**Vertical-handle hold-down toggle clamp**

**Who needs it and why**
- Fixture builders and operators in drilling, welding, assembly and inspection. They load a part, press it down with one swing of the handle, and free it as quickly.
- The handle stands upright when clamped, so that clamps can sit close together.

**Must fit**
- Existing fixture plates: four M6 cap screws, 20 mm apart lengthwise and 32 mm across, dropped in from above.
- Customers' own M8 pressure screws.

**Targets**
- Closed: at most 210 mm high, 120 mm long and 50 mm wide.
- Mass: at most 400 g.
- Farthest pressing point: at least 55 mm ahead of the front fixture screws, adjustable by at least 20 mm towards them.
- Work surface: anywhere from 0 to 20 mm above the fixture face.
- At the farthest point: press with 800 N for at most 220 N at the hand, then hold 1,800 N with no hand on it.
- Arm swings up at least 80° for loading from above. Users can restrict the opening where space behind is tight.
- Let go when open, it stays open in any mounting attitude.
- 250,000 cycles at about one second a stroke.
- No finger trap at the moving joints; comfortable in a glove.

**Environment**
- Indoors, with chips, oil mist and some weld spatter. No service beyond checking screws.

**Business**
- 30,000 a year; tooling is written off over four years.
- Factory cost at most €6.
- We are a mid-sized workholding maker with machining, press, welding and moulding shops. Forgings, castings, heat treatment, plating, cold-formed parts and standard hardware come from regional suppliers.

## Design

**What 1,800 N at the tip does inside**

I design for 2,000 N at the farthest pressing point, to leave something over the brief's 1,800 N. The point lies 85.5 mm ahead of the arm's pivot, and the link pushes the arm down on a lever of 23.3 mm. The link therefore carries 2,000 × 85.5 / 23.3 = 7.3 kN, and so do the handle's straps and three of the four pivots. That force, not the hand's, sizes the clamp.

A longer link lever would lower it. With 40 mm it falls to about 5.1 kN, but the arm's pivot and the base's rear move back 17 mm. The clamp is then 124 mm long, over the 120 mm limit. I keep the short lever and make the pivots strong.

**A knee that locks itself**

Base, handle, link and arm form a four-bar linkage. The handle turns on the base at (8, 19), measured in mm from the foot's front edge and the fixture face; the arm turns at (32, 44.5). The handle's upper pivot is 58 mm above its lower one. The link runs from there down to the knee on the arm.

When closed, the link leans 4.8° past the line through the knee and the handle's lower pivot. The lower edge of the link's web then lands on the arm's top edge. Work pushing upward presses the knee harder against this stop, so no hand is needed. Play and bending use up some of the angle: I estimate about 2.5° left at 2,000 N, to be confirmed by test.

For closing, 800 N at the tip puts 2.9 kN on the link. A hand at 220 N on the grip's middle, 124.5 mm up, gives 27 N m. Without friction, that closes the knee while the link's line passes up to 9 mm from the handle pivot. Contact must therefore come in the last few degrees, which the screw's height setting arranges.

**Keeping the stack between the fixture screws**

M6 cap heads are 10 mm wide on a 32 mm span, which leaves 22 mm between them. If the arm's channel, 20.6 mm wide, straddled the base, straps outside it would reach at least 12.8 mm from the middle, into heads that begin at 11 mm.

So the arm narrows instead. Its two walls step inward to a double tail 5.15 mm thick, which runs between cheeks 5.6 mm apart. The base's cheeks and the link are both 10.6 mm wide outside, the straps are 13.2 mm apart inside, and the rivet heads end 20 mm apart. Each screw head passes with 1 mm to spare. The price is a sharp step in the arm, its most stressed place.

A step 12.5 mm long in walls 20 mm deep would see about 1,200 MPa at 2,000 N, against a yield near 1,300. So the step is 15.5 mm long and its walls reach down to a depth of 24 mm. They slant at 27° there, which turns 45% of the bending into twist. At 1,800 N each wall bends with 1,800 N × 54 mm / 2 = 49 N m, and 22 N m of it twists the wall: 465 MPa in shear, about 820 MPa together with the bending.

**Sheet rather than solid**

A solid arm of 20.6 × 12 mm would weigh about 197 g, half the allowance, and would need its tail, bores and slot machined. The cost aim rules that out. Folded channels of 2.5 mm strip need few cuts, and over 120,000 clamps each €60,000 of tooling adds only €0.50.

Base, link and handle are of S355MC, which takes their 2 mm inside fold radius. The straps see 7.3 kN / 32.5 mm² = 225 MPa beside the pivot holes. The three are carbonitrided 0.4 mm deep, because hard bushes turn in their holes.

Alone, the foot would see 500 to 650 MPa beside its front slots at 2,000 N, over a core of 355. A 4 mm strip of the same steel therefore lies under each pair of screw heads. By 4³ against 2.5³ it takes 80% of the bending. At 1,800 N that leaves at most 115 MPa in the foot and 185 MPa in the strip.

The arm cannot use that steel. At the knee its moment is 2,000 N × 62 mm = 124 N m, which gives 370 MPa across the hole, over S355's yield. It is C45, hardened and tempered to 45 HRC, with a wider fold radius of 3.75 mm.

**Pivots: a hard bush and a soft rivet**

A soft stainless rivet filling the hole, 6.9 mm thick, would see about 430 MPa in bending at the long pivots and would yield. A through-hardened pin takes that, but its end cannot be headed over. I split the jobs. A hardened 42CrMo4 bush, 6.9 mm outside and 4.5 mm inside, carries the load at 170 MPa in shear and about 530 MPa in bending. A 4.4 mm stainless rivet through it only keeps the plates on.

**Staying open, and opening less**

Two bought wave washers under the straps at the lower pivot are squeezed from 1.8 to 1.3 mm and brake the handle. A spacer between the base's cheeks stops them from being pressed together. I estimate 600 N mm of drag against 250 N mm of weight in the worst mounting.

A 4 mm spring pin through the base stops the straps at 61°, with the arm up 91°. Two spare holes give 44° and 13° at the arm.

A moulded guard turns with the link and fills the gap at the upper pivot. Plain support washers centre the link there, so that the knee's rivet heads clear the straps by about 0.4 mm.

**Setting the pressing point**

A bought M8 × 45 hexagon screw is the spindle; a special one would only add cost. It runs in a domed slide nut that cannot turn between the arm's walls, and a thin lock nut clamps it from below.

The 8.4 mm slot is wider than the 8.1 mm flat between the arm's folds. It is therefore milled after folding, and the underside is faced by 0.2 mm so that the lock nut has a flat seat.

**A grip that closes on steel**

Two PA6 shells enclose the handle's barbed tang. Their seam stays 0.4 mm open, so that the inner ribs close on the steel first. Three tubes are welded ultrasonically. The weld traps the root of a ribbed TPE band, so the band needs no glue. The grip is about 80 mm long, 41 mm wide and 31 mm deep.

**How the pieces are made**

- Base, link and handle: progressive dies, with pivot holes reamed in line after folding. They need one thickness and reliefs where folds end.
- Arm: the same from annealed strip, then milled, hardened and tempered.
- Foot strips: stamped, and projection-welded to the foot before the base is carbonitrided.
- Bushes and spacer: cold-formed and pierced; the bushes are then hardened and ground.
- Rivets: cold-headed, with a tail for orbital setting.
- Slide nut: cold-formed, trimmed to its flats, tapped, quenched and tempered.
- Guard, shells and band: injection moulded in tools without slides, with draft along the pull.
- Bought: spindle, lock nut, spring pin and washers.

**Order of assembly**

1. Join link and arm with a short bush and rivet.
2. Lower the arm between the base's cheeks; fit the second short bush and rivet.
3. Put the guard into the link and slide the handle over.
4. Hold spacer and washers in a fork, push the long bushes through and set their rivets.
5. Press in the stop pin.
6. Fit front shell, band and rear shell, then weld.
7. Put the slide nut in the arm and screw the spindle, with its lock nut, up from below.

**Check against the brief**

- Size: met. 184 mm high (limit 210), 107.5 mm long over the slide nut (120), 45 mm wide (50).
- Upright handle, clamps close together: met. Closed, it leans 1.5° forward, and the grip is narrower than the foot.
- Mass: met as drawn, at about 380 g, of which the foot strips are 30 g. The larger guard, a cover under the arm and the stiffening of the base's fold must stay within the 20 g left.
- Fixture screws: met. The slots are 6.8 × 7.8 mm on 20 × 32 mm. A socket has no room, so hexagon heads need an open spanner. Foot and strip are 6.5 mm thick together; an M6 × 16 screw leaves 9.5 mm for the fixture's thread.
- M8 pressure screws: met. The slide nut is tapped M8 × 1.25 right through, and the arm's slot is 8.4 mm wide.
- Pressing point: met. 63 mm ahead of the front screws (at least 55), with 25 mm of travel (at least 20).
- Work height: met, 0 to 23 mm where 0 to 20 is asked.
- 800 N for 220 N at the hand: to be tested. I estimate 115 to 140 N at the hand for 940 N.
- Holding 1,800 N: to be tested. I want a margin of 1.5 to yield, and estimate 1.6 at the arm's step and 1.9 at the foot slots and strips. The base's fold gets no help from the strips. Each front screw pulls with about 2.6 kN; on a lever of 3.5 mm, over some 20 mm of fold, that gives up to 440 MPa in the hard case and 300 where the core of 355 begins. This margin of 1.2 misses the 1.5, so the fold must be stiffened before release, for instance by gussets pressed into it; the model has none yet. If fold or step gives way, the part can tear loose under a drill. First samples with the stiffened fold must therefore take a pull of 2,700 N, 1.5 times the load, with nothing left bent. As drawn, by this estimate, the fold's core yields from about 2,100 N.
- Opening: met, 91° (at least 80°), with two smaller settings.
- Staying open in any attitude: to be tested.
- 250,000 cycles: to be tested. Worn pivots mean a new clamp.
- Chips, oil mist and weld spatter, without service: not shown. The cycles must be run with chips and oil at the pivots, the handle's brake tried oily, and spatter tried on grip and spindle.
- Finger trap: not met. The link's web comes down on the arm's bare top edge; before release the guard must be extended to close that gap from the front and both sides through the whole stroke. The model doesn't have this yet. The link turns about 50° on the arm, and the web's edge sweeps 13 mm along it and 7 mm down. What has to be worked out is a guard that follows this, passes the arm's widening step and stays clear of the handle's straps. A second trap lies below: as the arm closes, its tail drops between the sloping edges of the base's cheeks, and its step ends only about 5 mm from them. That gap must be covered before release too. The clamp is then to be probed with a test finger, not a hand.
- Gloved grip: to be tested with users.
- €6: not costed. Stamped strip, cold-formed pivots and the bought spindle serve it. Pieces, heat treatment, assembly and tooling must be priced before release, with the guard, cover and stiffening still to come.

design.py (build123d, millimetres) builds the pieces and their assembly, and ends with product, the parts list, where each made piece names the folder of its shop programs. Its other words: bodies: what moves as one, the first standing still; joins: how the copies of a body hold; joints: a tree, each at 0 in the pose drawn; after: joints that move first; holds_by: the pair that keeps a setting, or hand, or load; flexible: thin and springy; stops: copies that meet at the end of a range; loops: pins that close a linkage; order: each copy with the way it comes from, and how far; show: about six seconds of the product at work; stands: false if it is held, hung or bolted down; mounted: what a wall, door or bench holds; comes_out: pulls right out; carries: the load of its use; yearly: how many are made in a year; spec: the ratings, loads, sizes and flows of such a product.

FILE: design.py
"""Vertical-handle hold-down toggle clamp, size M8, closed."""
from functools import cache
from math import acos, asin, atan2, cos, degrees, dist, radians, sin, tan

from build123d import *

# Sheet, and the stack of plates across the clamp
T = 2.5
FOLD_R, JOGGLE_R = 2, 5                       # inside radii
ZONE = FOLD_R + T                             # from the outside of a fold to its flat wall
TAIL_GAP, CHEEK_GAP, TANG_GAP, CHANNEL_GAP = 0.15, 5.6, 10.2, 15.6
WASHER_GAP = 1.3                              # under each strap; the heads of the knee's rivet pass through it
STRAP_GAP = CHEEK_GAP + 2 * (T + WASHER_GAP)

# Linkage, as (x, z)
HANDLE_PIVOT, ARM_PIVOT = (8, 19), (32, 44.5)
KNEE = (8.5, 46.5)                            # link to arm: 4.8 degrees past dead centre, about 2.5 under full load
LEAN, CRANK = 1.5, 58                         # the closed handle leans forward; pivot to pivot on it
LINK_PIVOT = (HANDLE_PIVOT[0] - CRANK * sin(radians(LEAN)), HANDLE_PIVOT[1] + CRANK * cos(radians(LEAN)))

# Pivots: a hardened bush runs through all the plates and bears the load; its rivet only keeps them on it
HEAD_D, HEAD_H, HEAD_R = 8.4, 0.9, 0.4
PIVOT_HOLE, BUSH_D, BUSH_BORE, LEAD_IN = 7, 6.9, 4.5, 0.3
RIVET_D = 4.4
SHORT_GRIP, LONG_GRIP = CHEEK_GAP + 2 * T, STRAP_GAP + 2 * T
WAVE_BORE, WAVE_D, WAVE_T, WAVE_H = 7.4, 14, 0.8, 1.8   # DIN 137 B 7, free; two of them brake the handle
SPACER_D, SPACER_BORE, SPACER_L = 11, 7.2, CHEEK_GAP - 0.1   # it holds the cheeks apart against the wave washers
THRUST_BORE, THRUST_D, THRUST_T = 7, 13, 1.2  # DIN 988 S; two of them centre the link

# Base; its slots take M6 screws at 19 to 21 by 32
FOOT_L, FOOT_W, FOOT_R = 39, 45, 5
SLOT_W, SLOT_L, SLOT_PITCH, SLOT_SPAN = 6.8, 7.8, 20, 32
STRIP_T, STRIP_IN = 4, 7.6                    # strips under the screw heads; their inner edge, just outside the fold
CHEEK_H, CHEEK_TOP, CHEEK_NOSE = 53, 10, 1.5
BACK_X, BACK_LOW, BACK_HIGH = 45, 12.5, 35    # with the stop pin out, the arm lands on this fold
PIN_D, PIN_L, PIN_WALL, PIN_SLIT = 4, 20, 0.8, 0.6   # ISO 8752
PIN_GRIP = 0.08                               # drawn over the hole; free, the pin is 0.4 to 0.6 over
STOP_R, STOP_ANGLES = 22, (49, 66, 83)        # about the handle's pivot, from upright
STOP_HOLES = [(HANDLE_PIVOT[0] + STOP_R * sin(radians(a)), HANDLE_PIVOT[1] + STOP_R * cos(radians(a))) for a in STOP_ANGLES]
BASE_SIDE = [(BACK_X - ZONE, BACK_HIGH, 0), (FOOT_L, BACK_HIGH, 1.25), (FOOT_L, CHEEK_H, 3), (FOOT_L - CHEEK_TOP, CHEEK_H, 4),
             (-CHEEK_NOSE, CHEEK_H - (FOOT_L - CHEEK_TOP + CHEEK_NOSE), 10), (-CHEEK_NOSE, 13, 8), (0, 8, 8), (0, ZONE, 0),
             (FOOT_L, ZONE, 0), (FOOT_L, BACK_LOW, 1.25), (BACK_X - ZONE, BACK_LOW, 0)]

# Arm, from its pivot
ARM_TIP, ARM_FLOOR_END, ARM_TAPER_END, ARM_END = -94, -53, -49, 7.5
ARM_UNDER, ARM_NECK_UNDER, ARM_TAIL_UNDER, ARM_TIP_TOP, ARM_TOP = -12, -11.5, -8, -3.8, 12.5   # deep at the step; the tail clears the stop pin
ARM_FOLD_R, SEAT_CUT = 3.75, 0.2              # tempering steel takes a wider fold, faced below for the lock nut
RUN_OUT = 3                                   # each fold slopes from the floor's end up to a round relief in its wall
ARM_JOGGLE = (-47, -31.5)
ARM_SLOT_W, SPINDLE_X, REACH = 8.4, -85.5, 25
ARM_KNEE = (KNEE[0] - ARM_PIVOT[0], KNEE[1] - ARM_PIVOT[1])
ARM_FLAT, ARM_WALL, ARM_FOLD_END = CHANNEL_GAP - 2 * ARM_FOLD_R, ARM_UNDER + ARM_FOLD_R + T, ARM_FLOOR_END + RUN_OUT
ARM_SIDE = [(ARM_TIP, ARM_WALL, 0), (ARM_TIP, ARM_TIP_TOP, 2), (ARM_TAPER_END, ARM_TOP, 4), (ARM_END, ARM_TOP, 10),
            (ARM_END, ARM_TAIL_UNDER, 7), (ARM_JOGGLE[1] + 6.5, ARM_TAIL_UNDER, 10), (ARM_JOGGLE[1] + 1, ARM_NECK_UNDER, 5),
            (ARM_JOGGLE[0] + 9, ARM_NECK_UNDER, 10),
            (ARM_FOLD_END + 0.6, ARM_WALL + 1.3, 1.1), (ARM_FOLD_END, ARM_WALL, 0)]

# Link, from the knee; the lower edge of its web lands on the arm
EYE, EYE_R = 6.5, 6
LINK_X, LINK_Z = LINK_PIVOT[0] - KNEE[0], LINK_PIVOT[1] - KNEE[1]
WEB_X, WEB_LOW, WEB_HIGH = -14.5, ARM_TOP - ARM_KNEE[1], 23.5
LINK_SIDE = [(WEB_X + ZONE, WEB_LOW, 0), (-EYE, WEB_LOW, 1.25), (-EYE, -EYE, EYE_R), (EYE, -EYE, EYE_R), (LINK_X + EYE, LINK_Z + EYE, EYE_R),
             (LINK_X - EYE, LINK_Z + EYE, EYE_R), (LINK_X - EYE, WEB_HIGH, 1.25), (WEB_X + ZONE, WEB_HIGH, 0)]

# Guard, from the link's upper pivot; its notch over the web keys it to the link
GUARD_T, GUARD_NOSE, GUARD_TOP, GUARD_R = 3.8, -15, 20, 14
GUARD_FOOT, GUARD_HOLE, HUB_D, HUB_L = -12, 7.1, 10, CHEEK_GAP - 0.1
NOTCH_X, NOTCH_Z = WEB_X + T + 0.35 - LINK_X, WEB_HIGH + 0.05 - LINK_Z
GUARD_SIDE = [(NOTCH_X, GUARD_FOOT, 1), (-1, GUARD_FOOT, 4), (EYE, -4, 6), (EYE, 8, 10), (3, GUARD_TOP, 3), (GUARD_NOSE, GUARD_TOP, GUARD_R),
              (GUARD_NOSE, 2, GUARD_R), (GUARD_NOSE + 2, NOTCH_Z, 1), (NOTCH_X, NOTCH_Z, 0.3)]

# Grip, from its middle
GRIP_X, GRIP_Z = -2.5, 124.5                  # from the handle's pivot
DOME_R, DOME_L, DOME_BACK = 20, 43, 4.5       # each shell is a cap of this spheroid, whose axis lies behind the seam
FIELD_W, FIELD_L, FIELD_DEPTH = 14, 41, 0.4   # the sunk oval on each shell
BAND_W, BAND_END = 8, -25
BAND_Y, BAND_Z, CROWN = 20.2, 40.5, 1         # half width and half height of the grip
RIDGES, RIDGE_PITCH, RIDGE_W, RIDGE_H = 5, 5.2, 2, 0.45
WALL, DRAFT, PLAY = 2.4, 0.75, 0.15
SEAT_Y, SEAT_Z, RIM = 16.2, 36.8, 1.8         # floor of the band's groove, and the wall under it
NECK_W, BEAD_W, BEAD_H, ROOT_END = 2.4, 5, 1.5, -24   # the band's root runs to both its ends
RIB_Z, RIB_T, RIB_W = (-16, 15), 1.2, 20      # two cross ribs, and between them one along each edge of the tang
SEAM = 0.4                                    # it stays open, so that the ribs close on the tang
POST_Z, POST_D, POST_BORE, POST_DRAFT = (-23, 0, 23), 8.4, 6, 0.5   # tubes that reach from the front shell across to the rear one
WELD_UNDER, WELD_L = 4, 1.6                   # their mouths lie so far under the rear face, near the horn; length of the weld
SPIGOT_D, SPIGOT_BORE, SPIGOT_LEAD = 6.4, 3.8, 0.6   # ultrasonic shear joint, drawn as moulded: the 0.4 over the bore melts
GRIP_END = -39                                # flat, over the handle's bridge
MOUTH_FRONT, MOUTH_REAR = -34, -26            # how high the straps' slots break through the shells

# Handle, from its pivot
STRAP, STRAP_R, STRAP_END = 6.75, 6.5, -9     # half width; the lower end
HANDLE_JOGGLE = (68, 77)
BRIDGE_X, BRIDGE_LOW, BRIDGE_HIGH = -8, 80.2, 85.2
BRIDGE_WALL = BRIDGE_X + ZONE
RELIEF_X, RELIEF_W, RELIEF_R = BRIDGE_WALL + T / 2, 2.6, 1.2   # bend reliefs at the bridge
TANG, BARB, BARB_L = STRAP + GRIP_X, 2.5, 7   # half width; the barbs hook over the upper rib
SHOULDER_Z, BARB_Z = GRIP_Z + MOUTH_REAR - PLAY, GRIP_Z + RIB_Z[1] + RIB_T / 2 + PLAY
HANDLE_SIDE = [(BRIDGE_WALL, BRIDGE_LOW, 0), (RELIEF_X, BRIDGE_LOW, RELIEF_R), (RELIEF_X, BRIDGE_LOW - RELIEF_W, RELIEF_R),
               (-STRAP, BRIDGE_LOW - RELIEF_W, 1.25), (-STRAP, STRAP_END, STRAP_R), (STRAP, STRAP_END, STRAP_R), (STRAP, SHOULDER_Z, 1.25),
               (GRIP_X + TANG, SHOULDER_Z, 1.25), (GRIP_X + TANG, BARB_Z, 0.3), (GRIP_X + TANG + BARB, BARB_Z, 0.8), (GRIP_X + TANG, BARB_Z + BARB_L, 2),
               (-STRAP, BARB_Z + BARB_L, 2), (-STRAP, BRIDGE_HIGH + RELIEF_W, 1.25),
               (RELIEF_X, BRIDGE_HIGH + RELIEF_W, RELIEF_R), (RELIEF_X, BRIDGE_HIGH, RELIEF_R), (BRIDGE_WALL, BRIDGE_HIGH, 0)]

# Spindle ISO 4017 M8 x 45, lock nut ISO 4035 M8, slide nut
THREAD, PITCH, SPINDLE_L = 8, 1.25, 45        # with its head on the table, its tip stands 2 proud of the nut
HEX_AF, HEX_H, HEX_BEVEL, LOCK_H = 13, 5.3, 1, 4
NUT_D, NUT_FLATS, NUT_H = 18, 15.2, 13.5
NUT_SEAT_R, NUT_SEAT_ARC = 3.5, 80            # its rounded seat lies in the arm's folds
NUT_DOME, HEX_TURN = 58, 15                   # degrees
NUT_WAIST = NUT_H - NUT_D / 2 * sin(radians(NUT_DOME))
FLOOR_Z, SPINDLE_AT = ARM_PIVOT[1] + ARM_UNDER + SEAT_CUT, ARM_PIVOT[0] + SPINDLE_X


def outline(corners):
    """A face through corners (u, v, radius)."""
    with BuildSketch() as sketch:
        with BuildLine():
            FilletPolyline([c[:2] for c in corners], radius=[c[2] for c in corners], close=True)
        make_face()
    return sketch.sketch


def joggle(start, bends, end, gap_before, gap_after):
    """Section of a wall that steps from one gap to another, as (along, across)."""
    before, after = (gap_before + T) / 2, (gap_after + T) / 2
    with BuildSketch() as section:
        with BuildLine():
            FilletPolyline((start, before), (bends[0], before), (bends[1], after), (end, after), radius=JOGGLE_R + T / 2)
        trace(line_width=T)
    return section.sketch


def fold(gap, length, plane, radius=FOLD_R):
    """A web with both its bends: the outside lies on the plane, from its origin along its x."""
    with BuildPart() as web:
        with BuildSketch(Plane(plane.origin, plane.y_dir, plane.x_dir)):
            with Locations((0, gap + T)):
                RectangleRounded(gap + 2 * T, 2 * (gap + T), radius + T)
                RectangleRounded(gap, 2 * gap, radius, mode=Mode.SUBTRACT)
        extrude(amount=length)
        split(bisect_by=plane.offset(radius + T), keep=Keep.BOTTOM)
    return web.part


def make_base():
    with BuildPart() as base:
        with BuildSketch(Plane.XZ.offset(CHEEK_GAP / 2)):
            add(outline(BASE_SIDE))
            with Locations(HANDLE_PIVOT, ARM_PIVOT):
                Circle(PIVOT_HOLE / 2, mode=Mode.SUBTRACT)
            with Locations(STOP_HOLES):
                Circle(PIN_D / 2, mode=Mode.SUBTRACT)
        extrude(amount=T)
        heel, toe = -CHEEK_GAP / 2 - ZONE, -FOOT_W / 2
        with BuildSketch(Plane.YZ):
            with BuildLine():
                CenterArc((heel, ZONE), FOLD_R + T / 2, -90, 90)
            trace(line_width=T)
        extrude(amount=FOOT_L, dir=(1, 0, 0))
        with BuildSketch():
            add(outline([(0, heel, 0), (0, toe, FOOT_R), (FOOT_L, toe, FOOT_R), (FOOT_L, heel, 0)]))
            with Locations((FOOT_L / 2, -SLOT_SPAN / 2)), GridLocations(SLOT_PITCH, 0, 2, 1):
                SlotOverall(SLOT_L, SLOT_W, mode=Mode.SUBTRACT)
        extrude(amount=T, dir=(0, 0, 1))
        mirror(about=Plane.XZ)
        add(fold(CHEEK_GAP, BACK_HIGH - BACK_LOW, Plane((BACK_X, 0, BACK_LOW), (0, 0, 1), (-1, 0, 0))))
    return base.part


def make_foot_strip():
    with BuildPart() as strip:
        with BuildSketch():
            add(outline([(-FOOT_L / 2, -STRIP_IN, 0), (-FOOT_L / 2, -FOOT_W / 2, FOOT_R), (FOOT_L / 2, -FOOT_W / 2, FOOT_R), (FOOT_L / 2, -STRIP_IN, 0)]))
            with Locations((0, -SLOT_SPAN / 2)), GridLocations(SLOT_PITCH, 0, 2, 1):
                SlotOverall(SLOT_L, SLOT_W, mode=Mode.SUBTRACT)
        extrude(amount=STRIP_T, dir=(0, 0, 1))
    return strip.part


def make_arm():
    bend = (ARM_FLAT / 2, ARM_WALL)
    with BuildSketch(Plane.YZ.offset(ARM_FLOOR_END)) as run_out, Locations(bend):
        Rectangle(CHANNEL_GAP, 2 * CHANNEL_GAP, align=(Align.MAX, Align.CENTER))
    with BuildPart() as floor:
        add(fold(CHANNEL_GAP, ARM_FOLD_END + 1 - ARM_TIP, Plane((ARM_TIP, 0, ARM_UNDER), (1, 0, 0), (0, 0, 1)), ARM_FOLD_R))
        split(bisect_by=Plane.XZ, keep=Keep.BOTTOM)
        add(Solid.extrude_linear_with_rotation(run_out.sketch.face(), (ARM_FLOOR_END, *bend), (1.5 * RUN_OUT, 0, 0), 1.5 * 90), mode=Mode.SUBTRACT)
        extrude(run_out.sketch, amount=2 * RUN_OUT, mode=Mode.SUBTRACT)
    with BuildPart() as arm:
        with BuildSketch():
            add(joggle(ARM_TIP - 1, ARM_JOGGLE, ARM_END + 1, CHANNEL_GAP, TAIL_GAP))
        extrude(amount=2 * ARM_TOP, both=True)
        with BuildSketch(Plane.XZ):
            add(outline(ARM_SIDE))
            with Locations((0, 0), ARM_KNEE):
                Circle(PIVOT_HOLE / 2, mode=Mode.SUBTRACT)
        extrude(amount=CHANNEL_GAP, both=True, mode=Mode.INTERSECT)
        add(floor.part)
        mirror(about=Plane.XZ)
        with BuildSketch(Plane.XY.offset(ARM_UNDER)), Locations((SPINDLE_X + REACH / 2, 0)):
            SlotCenterToCenter(REACH, ARM_SLOT_W)
        extrude(amount=2 * T, mode=Mode.SUBTRACT)
        split(bisect_by=Plane.XY.offset(ARM_UNDER + SEAT_CUT))
    return arm.part


def make_link():
    with BuildPart() as link:
        with BuildSketch(Plane.XZ.offset(CHEEK_GAP / 2)):
            add(outline(LINK_SIDE))
            with Locations((0, 0), (LINK_X, LINK_Z)):
                Circle(PIVOT_HOLE / 2, mode=Mode.SUBTRACT)
        extrude(amount=T)
        mirror(about=Plane.XZ)
        add(fold(CHEEK_GAP, WEB_HIGH - WEB_LOW, Plane((WEB_X, 0, WEB_LOW), (0, 0, 1), (1, 0, 0))))
    return link.part


def make_guard():
    with BuildPart() as guard:
        with BuildSketch(Plane.XZ):
            add(outline(GUARD_SIDE))
        extrude(amount=GUARD_T / 2, taper=DRAFT)
        with BuildSketch(Plane.XZ):
            Circle(HUB_D / 2)
        extrude(amount=HUB_L / 2, taper=DRAFT)
        with BuildSketch(Plane.XZ):
            Circle(GUARD_HOLE / 2)
        extrude(amount=HUB_L, taper=-DRAFT, mode=Mode.SUBTRACT)
        mirror(about=Plane.XZ)
    return guard.part


def make_handle():
    with BuildPart() as handle:
        with BuildSketch(Plane((0, 0, 0), (0, 0, 1), (1, 0, 0))):
            add(joggle(-2 * STRAP, HANDLE_JOGGLE, BARB_Z + 2 * BARB_L, STRAP_GAP, TANG_GAP))
        extrude(amount=2 * STRAP, both=True)
        with BuildSketch(Plane.XZ):
            add(outline(HANDLE_SIDE))
            with Locations((0, 0), (0, CRANK)):
                Circle(PIVOT_HOLE / 2, mode=Mode.SUBTRACT)
        extrude(amount=STRAP_GAP, both=True, mode=Mode.INTERSECT)
        mirror(about=Plane.XZ)
        add(fold(TANG_GAP, BRIDGE_HIGH - BRIDGE_LOW, Plane((BRIDGE_X, 0, BRIDGE_LOW), (0, 0, 1), (1, 0, 0))))
    return handle.part


def ring(outside, bore, length, lead_in=0):
    with BuildPart() as sleeve:
        Cylinder(outside / 2, length)
        Hole(bore / 2)
        if lead_in:
            chamfer(sleeve.edges().filter_by(GeomType.CIRCLE), lead_in)
    return sleeve.part


def make_long_bush():
    return ring(BUSH_D, BUSH_BORE, LONG_GRIP, LEAD_IN)


def make_short_bush():
    return ring(BUSH_D, BUSH_BORE, SHORT_GRIP, LEAD_IN)


def make_spacer():
    return ring(SPACER_D, SPACER_BORE, SPACER_L, LEAD_IN)


def make_thrust_washer():
    return ring(THRUST_D, THRUST_BORE, THRUST_T)


def make_wave_washer():
    rise = (WAVE_H - WAVE_T) / 2
    with BuildPart() as washer:
        with BuildSketch(Plane.XZ):
            with BuildLine():
                FilletPolyline([(x * WAVE_D, z * rise) for x, z in ((-1, -1), (-0.3, -1), (-0.08, 1), (0.08, 1), (0.3, -1), (1, -1))], radius=5)
            trace(line_width=WAVE_T)
        extrude(amount=WAVE_D, both=True)
        add(ring(WAVE_D, WAVE_BORE, 2 * WAVE_H), mode=Mode.INTERSECT)
    return washer.part


def rivet(grip):
    with BuildPart() as pin:
        with Locations((0, 0, (grip + HEAD_H) / 2)):
            Cylinder(HEAD_D / 2, HEAD_H)
        fillet(pin.edges().sort_by(Axis.Z)[-1], HEAD_R)
        with Locations((0, 0, (grip - LEAD_IN) / 2)):
            Cone(RIVET_D / 2, RIVET_D / 2 + LEAD_IN, LEAD_IN)
        mirror(about=Plane.XY)
        Cylinder(RIVET_D / 2, grip)
    return pin.part


def make_long_rivet():
    return rivet(LONG_GRIP)


def make_short_rivet():
    return rivet(SHORT_GRIP)


def make_slide_nut():
    r = NUT_D / 2
    with BuildPart() as nut:
        with BuildSketch(Plane.XZ):
            with BuildLine():
                arc = CenterArc((0, NUT_WAIST), r, 0, NUT_DOME)
                seat = CenterArc((ARM_FLAT / 2, NUT_SEAT_R), NUT_SEAT_R, -90, NUT_SEAT_ARC)
                Polyline(arc @ 1, (0, NUT_H), (0, 0), seat @ 0)
                Polyline(seat @ 1, (r, NUT_SEAT_R), arc @ 0)
            make_face()
        revolve(axis=Axis.Z)
        Box(2 * NUT_D, NUT_FLATS, 4 * NUT_H, mode=Mode.INTERSECT)
        Hole(THREAD / 2)
    return nut.part


@cache
def dome(inset):
    """The shell's outer form, or what lies so far under it."""
    with BuildPart() as cap:
        with BuildSketch(Plane.YZ.offset(-DOME_BACK)):
            Ellipse(DOME_R - inset, DOME_L - inset)
            split(bisect_by=Plane.YZ, keep=Keep.BOTTOM)
        revolve(axis=Axis((-DOME_BACK, 0, 0), (0, 0, 1)), revolution_arc=180)
        split(bisect_by=Plane.YZ)
    return cap.part


def oval(half_y, half_z, height, draft=0):
    """An elliptic post to both sides of the seam; with a positive draft it narrows outward."""
    with BuildPart() as post:
        for x in (0, height):
            with BuildSketch(Plane.YZ.offset(x)):
                Ellipse(half_y - x * tan(radians(draft)), half_z - x * tan(radians(draft)))
        loft()
        mirror(about=Plane.YZ)
    return post.part


def lane(width, end):
    """A slab on the seam, from its round lower end up past the grip."""
    with BuildPart() as slab:
        with BuildSketch(Plane.XZ), Locations((0, end + 2 * DOME_L)):
            RectangleRounded(width, 4 * DOME_L, 0.45 * width)
        extrude(amount=3 * DOME_R, both=True)
    return slab.part


def above(z, draft):
    """A level cut through a shell, with its draft."""
    return Plane((0, 0, z), z_dir=(-sin(radians(draft)), 0, cos(radians(draft))))


def tubes(outside, bore, reach, lead_in=0):
    """A shell's three weld tubes; reach gives the x of each one's end from the height of the shell's face there."""
    with BuildPart() as beyond:
        Box(2 * DOME_R, DOME_R, 2 * DOME_L, align=(Align.MIN, Align.CENTER, Align.CENTER))
        add(dome(WALL / 2), mode=Mode.SUBTRACT)
    with BuildPart() as posts:
        for z in POST_Z:
            end = reach(DOME_R * cos(asin(z / DOME_L)) - DOME_BACK)
            flare = (DOME_R - end) * tan(radians(POST_DRAFT))
            with BuildSketch(Plane.XY.offset(z)) as wall:
                Polygon((end, bore / 2), (DOME_R, bore / 2 - flare), (DOME_R, outside / 2 + flare), (end, outside / 2), align=None)
                if lead_in:
                    chamfer(wall.vertices().group_by(Axis.X)[0].sort_by(Axis.Y)[-1], lead_in)
            revolve(axis=Axis((0, 0, z), (1, 0, 0)))
        add(beyond.part, mode=Mode.SUBTRACT)
    return posts.part


def shell(mouth, posts):
    """Half a grip, bulging toward +x."""
    with BuildPart() as rim:
        add(oval(DOME_R, DOME_L, DOME_R))
        add(oval(SEAT_Y - RIM, SEAT_Z - RIM, DOME_R, DRAFT), mode=Mode.SUBTRACT)
        split(bisect_by=above(BAND_END - RIM, -DRAFT))
    with BuildPart() as room:
        add(dome(WALL))
        split(bisect_by=above(GRIP_END + WALL, DRAFT))
        add(rim.part, mode=Mode.SUBTRACT)
    with BuildPart() as field:
        add(oval(FIELD_W / 2, FIELD_L / 2, DOME_R, -2 * DRAFT))
        add(dome(FIELD_DEPTH), mode=Mode.SUBTRACT)
    with BuildPart() as groove:
        add(lane(BAND_W, BAND_END))
        add(oval(SEAT_Y, SEAT_Z, BAND_W, -DRAFT), mode=Mode.SUBTRACT)
        add(lane(NECK_W, ROOT_END))
    with BuildPart() as ribs:
        with BuildSketch(Plane.YZ):
            with Locations([(0, z) for z in RIB_Z]):
                Rectangle(RIB_W, RIB_T)
            with Locations((0, sum(RIB_Z) / 2)), GridLocations(TANG_GAP + T, 0, 2, 1):
                Rectangle(RIB_T, RIB_Z[1] - RIB_Z[0])
        extrude(amount=DOME_R, taper=-DRAFT)
        add(dome(WALL / 2), mode=Mode.INTERSECT)
    with BuildPart() as half:
        add(dome(0))
        split(bisect_by=above(GRIP_END, DRAFT))
        for hollow in (room, field, groove):
            add(hollow.part, mode=Mode.SUBTRACT)
        add(ribs.part)
        for top, depth in ((BARB_Z - GRIP_Z + 1, TANG), (mouth, DOME_R)):
            with BuildSketch(Plane.YZ), Locations((0, top)), GridLocations(TANG_GAP + T, 0, 2, 1):
                Rectangle(T + 2 * PLAY, 2 * DOME_L, align=(Align.CENTER, Align.MAX))
            extrude(amount=depth, mode=Mode.SUBTRACT)
        split(bisect_by=Plane.YZ.offset(SEAM / 2))
        add(posts)
    return half.part


def make_front_shell():
    return shell(MOUTH_FRONT, tubes(POST_D, POST_BORE, lambda face: WELD_UNDER - face))


def make_rear_shell():
    return shell(MOUTH_REAR, tubes(SPIGOT_D, SPIGOT_BORE, lambda face: face - WELD_UNDER - WELD_L - SPIGOT_LEAD, SPIGOT_LEAD))


def crowned(proud):
    """The band's outer form; its crown falls by CROWN to the band's edges."""
    with BuildPart() as form:
        for x, fall in ((-BAND_W, 4 * CROWN), (0, 0), (BAND_W, 4 * CROWN)):
            with BuildSketch(Plane.YZ.offset(x)):
                Ellipse(BAND_Y + proud - fall, BAND_Z + proud - fall)
        loft()
    return form.part


def make_band():
    with BuildPart() as ridges:
        with BuildSketch(Plane.XZ), GridLocations(0, RIDGE_PITCH, 1, RIDGES):
            Rectangle(1.5 * BAND_W, RIDGE_W)
        extrude(amount=2 * DOME_R, both=True)
        add(crowned(RIDGE_H), mode=Mode.INTERSECT)
    with BuildPart() as neck:
        add(oval(SEAT_Y + 1, SEAT_Z + 1, NECK_W))
        add(lane(NECK_W, ROOT_END), mode=Mode.INTERSECT)
    with BuildPart() as bead:
        add(oval(SEAT_Y - RIM, SEAT_Z - RIM, BEAD_W, DRAFT))
        add(lane(BEAD_W, ROOT_END - 1), mode=Mode.INTERSECT)
    with BuildPart() as band:
        add([crowned(0), ridges.part])
        add(lane(BAND_W, BAND_END), mode=Mode.INTERSECT)
        add(oval(SEAT_Y, SEAT_Z, BAND_W, -DRAFT), mode=Mode.SUBTRACT)
        add([neck.part, bead.part])
        add(oval(SEAT_Y - RIM - BEAD_H, SEAT_Z - RIM - BEAD_H, BAND_W, -DRAFT), mode=Mode.SUBTRACT)
    return band.part


def make_stop_pin():
    with BuildPart() as pin:
        Cylinder((PIN_D + PIN_GRIP) / 2, PIN_L)
        chamfer(pin.edges().filter_by(GeomType.CIRCLE), PIN_WALL / 2)
        Hole(PIN_D / 2 - PIN_WALL)
        Box(PIN_D, PIN_SLIT, PIN_L, align=(Align.MIN, Align.CENTER, Align.CENTER), mode=Mode.SUBTRACT)
    return pin.part


def hexagon(height):
    with BuildPart() as head:
        Cylinder(HEX_AF / 2 + HEX_BEVEL + 0.05, height, align=(Align.CENTER, Align.CENTER, Align.MIN))
        chamfer(head.edges().filter_by(GeomType.CIRCLE), HEX_BEVEL)
        with BuildSketch():
            RegularPolygon(HEX_AF / 2, 6, major_radius=False)
        extrude(amount=height, mode=Mode.INTERSECT)
    return head.part


def make_spindle():
    with BuildPart() as spindle:
        Cylinder(THREAD / 2, SPINDLE_L, align=(Align.CENTER, Align.CENTER, Align.MAX))
        chamfer(spindle.edges().sort_by(Axis.Z)[0], 0.6)
        add(hexagon(HEX_H))
    return spindle.part


def make_lock_nut():
    with BuildPart() as nut:
        add(hexagon(LOCK_H))
        Hole(THREAD / 2)
    return nut.part


def at(pivot):
    return (pivot[0], 0, pivot[1])


def swing(opening):
    """How far the arm has turned when the handle is opened so far."""
    lean = radians(opening - LEAN)
    top = (HANDLE_PIVOT[0] + CRANK * sin(lean), HANDLE_PIVOT[1] + CRANK * cos(lean))
    bearing = lambda a, b: atan2(b[0] - a[0], b[1] - a[1])
    lever, link, span = dist(ARM_PIVOT, KNEE), dist(KNEE, LINK_PIVOT), dist(ARM_PIVOT, top)
    return degrees(bearing(ARM_PIVOT, top) - acos((lever**2 + span**2 - link**2) / (2 * lever * span)) - bearing(ARM_PIVOT, KNEE))


OPENING = STOP_ANGLES[-1] + LEAN - degrees(asin((STRAP + (PIN_D + PIN_GRIP) / 2) / STOP_R))   # the straps meet the stop pin

if __name__ == "__main__":
    across = Rot(90, 0, 0)
    upright = Pos(at(HANDLE_PIVOT)) * Rot(0, -LEAN, 0)
    grip = upright * Pos(GRIP_X, 0, GRIP_Z)
    under_straps = [Rot(a, 0, 0) * Pos(0, 0, (STRAP_GAP - WASHER_GAP) / 2) for a in (90, -90)]
    wave_washer, thrust_washer = make_wave_washer(), make_thrust_washer()
    short_bush, long_bush = make_short_bush(), make_long_bush()
    short_rivet, long_rivet = make_short_rivet(), make_long_rivet()
    foot_strip = make_foot_strip()
    assembly = Compound(children=[
        Location() * make_base(),  # Base-1
        *[Pos(FOOT_L / 2, 0, T) * Rot(0, 0, a) * foot_strip for a in (0, 180)],  # Foot strip
        Pos(at(ARM_PIVOT)) * make_arm(),  # Arm-1
        Pos(at(KNEE)) * make_link(),  # Link-1
        Pos(at(LINK_PIVOT)) * make_guard(),  # Guard-1
        upright * make_handle(),  # Handle-1
        *[Pos(at(p)) * across * short_bush for p in (ARM_PIVOT, KNEE)],  # Short bush
        *[Pos(at(p)) * across * short_rivet for p in (ARM_PIVOT, KNEE)],  # Short rivet
        *[Pos(at(p)) * across * long_bush for p in (HANDLE_PIVOT, LINK_PIVOT)],  # Long bush
        Pos(at(HANDLE_PIVOT)) * across * make_spacer(),  # Spacer-1
        *[Pos(at(HANDLE_PIVOT)) * place * wave_washer for place in under_straps],  # Wave washer
        *[Pos(at(LINK_PIVOT)) * place * thrust_washer for place in under_straps],  # Thrust washer
        *[Pos(at(p)) * across * long_rivet for p in (HANDLE_PIVOT, LINK_PIVOT)],  # Long rivet
        Pos(at(STOP_HOLES[-1])) * across * Rot(0, 0, -90) * make_stop_pin(),  # Stop pin-1
        grip * Rot(0, 0, 180) * make_front_shell(),  # Front shell-1
        grip * make_rear_shell(),  # Rear shell-1
        grip * make_band(),  # Grip band-1
        Pos(SPINDLE_AT, 0, FLOOR_Z - SEAT_CUT + T) * make_slide_nut(),  # Slide nut-1
        Pos(SPINDLE_AT, 0, FLOOR_Z - LOCK_H) * Rot(0, 0, HEX_TURN) * make_lock_nut(),  # Lock nut-1
        Pos(SPINDLE_AT, 0, HEX_H) * Rot(180, 0, -HEX_TURN) * make_spindle(),  # Spindle-1
    ])

STEEL = {"material": "structural steel S355", "finish": "blackened steel"}   # S355MC to EN 10149-2, pickled; S355J2C does not take these folds
BUSH_STEEL = {"material": "alloy steel 42CrMo4", "finish": "blackened steel"}
SPRING_STEEL = {"material": "spring steel", "finish": "blackened steel"}
RIVET_STEEL = {"material": "stainless steel 304", "finish": "stainless steel", "set": True}
BLUE = {"material": "PA6", "finish": "#35359c plastic"}
NEAR, FAR, UP, FRONT, BACK = [0, -1, 0], [0, 1, 0], [0, 0, 1], [-1, 0, 0], [cos(radians(LEAN)), 0, sin(radians(LEAN))]
TURNS = 360 * (FLOOR_Z - LOCK_H - HEX_H) / PITCH   # the free thread between head and lock nut
TURNS_OUT = 360 * (HEX_H + SPINDLE_L - FLOOR_Z + THREAD) / PITCH   # until it is clear of the arm; in use it goes 7 down at most

product = {
    "name": "Vertical-handle toggle clamp",
    "yearly": 30000,
    "pieces": {
        "Base": {"folder": "base", **STEEL},
        "Foot strip": {"folder": "foot_strip", **STEEL},
        "Arm": {"folder": "arm", "material": "steel C45", "finish": "blackened steel"},
        "Link": {"folder": "link", **STEEL},
        "Handle": {"folder": "handle", **STEEL},
        "Guard": {"folder": "guard", "material": "PA6", "finish": "#2d2d2e plastic"},
        "Short bush": {"folder": "short_bush", **BUSH_STEEL},
        "Long bush": {"folder": "long_bush", **BUSH_STEEL},
        "Spacer": {"folder": "spacer", "material": "cold-heading steel C10C", "finish": "blackened steel"},
        "Short rivet": {"folder": "short_rivet", **RIVET_STEEL},
        "Long rivet": {"folder": "long_rivet", **RIVET_STEEL},
        "Front shell": {"folder": "front_shell", **BLUE},
        "Rear shell": {"folder": "rear_shell", **BLUE},
        "Grip band": {"folder": "grip_band", "material": "TPE", "finish": "#33332f plastic"},
        "Slide nut": {"folder": "slide_nut", "material": "bolt steel 23MnB4", "finish": "blackened steel",
                      "threads": [{"male": False, "d": THREAD, "pitch": PITCH, "from": [0, 0, 0], "to": [0, 0, NUT_H]}]},
        "Stop pin": {"bought": "spring pin ISO 8752 4 x 20", **SPRING_STEEL, "grams": 1.2},
        "Wave washer": {"bought": "wave spring washer DIN 137 B 7", **SPRING_STEEL, "grams": 0.7, "flexible": True},
        "Thrust washer": {"bought": "support washer DIN 988 S 7 x 13 x 1.2", **SPRING_STEEL, "grams": 0.9},
        "Spindle": {"bought": "ISO4017 M8x45", "finish": "blackened steel"},
        "Lock nut": {"bought": "ISO4035 M8", "finish": "zinc steel"},
    },
    "bodies": {
        "base": ["Base-1", "Foot strip-1", "Foot strip-2", "Stop pin-1", "Short bush-1", "Short rivet-1", "Spacer-1"],
        "handle": ["Handle-1", "Front shell-1", "Rear shell-1", "Grip band-1", "Long rivet-1", "Long rivet-2",
                   "Long bush-1", "Long bush-2", "Wave washer-1", "Wave washer-2", "Thrust washer-1", "Thrust washer-2"],
        "link": ["Link-1", "Guard-1", "Short bush-2", "Short rivet-2"],
        "arm": ["Arm-1"],
        "slide nut": ["Slide nut-1"],
        "spindle": ["Spindle-1"],
        "lock nut": ["Lock nut-1"],
    },
    "joins": [*[[f"{size} rivet-{n}", f"{size} bush-{n}", "stake"] for size in ("Short", "Long") for n in (1, 2)],
              ["Stop pin-1", "Base-1", "press"],
              ["Foot strip-1", "Base-1", "weld"], ["Foot strip-2", "Base-1", "weld"],   # projections, before carbonitriding
              ["Front shell-1", "Rear shell-1", "weld"]],   # ultrasonic, at the three tubes
    "joints": [
        # The range with the stop pin in its lowest hole; the other holes give 44 and 27 degrees, and no pin 86
        {"name": "handle", "type": "hinge", "on": "base", "moves": "handle", "at": at(HANDLE_PIVOT), "axis": FAR, "range": [0, OPENING],
         "holds_by": ["Wave washer-1", "Base-1"]},
        {"name": "arm", "type": "hinge", "on": "base", "moves": "arm", "at": at(ARM_PIVOT), "axis": FAR},
        {"name": "link", "type": "hinge", "on": "handle", "moves": "link", "at": at(LINK_PIVOT), "axis": FAR},
        {"name": "reach", "type": "slide", "on": "arm", "moves": "slide nut", "at": [SPINDLE_AT, 0, FLOOR_Z], "axis": [1, 0, 0],
         "range": [0, REACH], "after": {"lock": -180}, "holds_by": ["Lock nut-1", "Arm-1"]},
        {"name": "height", "type": "screw", "on": "slide nut", "moves": "spindle", "at": [SPINDLE_AT, 0, FLOOR_Z], "axis": UP, "pitch": PITCH,
         "range": [-TURNS_OUT, TURNS], "comes_out": True, "after": {"lock": -TURNS}, "holds_by": ["Lock nut-1", "Arm-1"]},
        {"name": "lock", "type": "screw", "on": "spindle", "moves": "lock nut", "at": [SPINDLE_AT, 0, FLOOR_Z], "axis": UP, "pitch": PITCH,
         "range": [-TURNS, 0]},
    ],
    "loops": [{"between": ["link", "arm"], "at": at(KNEE), "axis": FAR}],
    "stops": [{"joint": "handle", "at": 0, "between": ["Link-1", "Arm-1"]}, {"joint": "handle", "at": OPENING, "between": ["Handle-1", "Stop pin-1"]},
              {"joint": "reach", "at": 0, "between": ["Spindle-1", "Arm-1"]}, {"joint": "reach", "at": REACH, "between": ["Spindle-1", "Arm-1"]},
              {"joint": "lock", "at": 0, "between": ["Lock nut-1", "Arm-1"]}, {"joint": "lock", "at": -TURNS, "between": ["Lock nut-1", "Spindle-1"]}],
    "order": [
        {"put": ["Base-1"]},
        {"put": ["Foot strip-1", "Foot strip-2"], "from": UP, "travel": 20},
        {"group": "arm", "steps": [
            {"put": ["Arm-1"]},
            {"put": ["Link-1"], "from": UP, "travel": 30},
            {"put": ["Short bush-2"], "from": NEAR, "travel": 25},
            {"put": ["Short rivet-2"], "from": NEAR, "travel": 25}]},
        {"put": ["@arm"], "from": UP, "travel": 60},
        {"put": ["Short bush-1"], "from": NEAR, "travel": 35},
        {"put": ["Short rivet-1"], "from": NEAR, "travel": 35},
        {"put": ["Guard-1"], "from": UP, "travel": 30},
        {"put": ["Handle-1"], "from": UP, "travel": 100},
        {"put": ["Spacer-1", "Wave washer-1", "Wave washer-2", "Thrust washer-1", "Thrust washer-2"], "from": FRONT, "travel": 30},   # in the jig's fork
        {"put": ["Long bush-1", "Long bush-2"], "from": NEAR, "travel": 35},   # each behind a pointed pilot
        {"put": ["Long rivet-1", "Long rivet-2"], "from": NEAR, "travel": 40},
        {"put": ["Stop pin-1"], "from": NEAR, "travel": 40},
        {"put": ["Front shell-1"], "from": [-v for v in BACK], "travel": 30},
        {"put": ["Grip band-1"], "from": BACK, "travel": 30},
        {"put": ["Rear shell-1"], "from": BACK, "travel": 30},
        {"put": ["Slide nut-1"], "from": UP, "travel": 30},
        {"group": "spindle", "steps": [{"put": ["Spindle-1"]}, {"put": ["Lock nut-1"], "from": UP, "travel": 30}]},
        {"put": ["@spindle"], "from": [0, 0, -1], "travel": 30},
    ],
    "show": [{"move": {"handle": OPENING}, "seconds": 1.5}, {"move": {"handle": 0}, "seconds": 1.5},
             {"move": {"lock": -180}, "seconds": 0.5}, {"move": {"reach": REACH}, "seconds": 0.8}, {"move": {"lock": 0}, "seconds": 0.5},
             {"move": {"handle": OPENING}, "seconds": 1}, {"move": {"handle": 0}, "seconds": 1}],
    "carries": [{"on": ["Spindle-1"], "newtons": 2000, "way": UP}],   # holding force, closed, at the outer end of the slot
    "stands": False,
    "mounted": ["Base-1"],
    "spec": {
        "size": [107, 45, 184],
        "mates": [["Base-1", "holes 20 x 32"]],
        "grams": 380,
        # The clamping force of 940 N acts only over the last few degrees of closing; the rest of the swing is unloaded
        "work": [{"drive": "handle", "by": "hand", "out": "arm", "travel": round(swing(OPENING)), "newtons": 940 * -SPINDLE_X}],
        "loads": [{"joint": "handle", "newtons": 190}],
    },
}
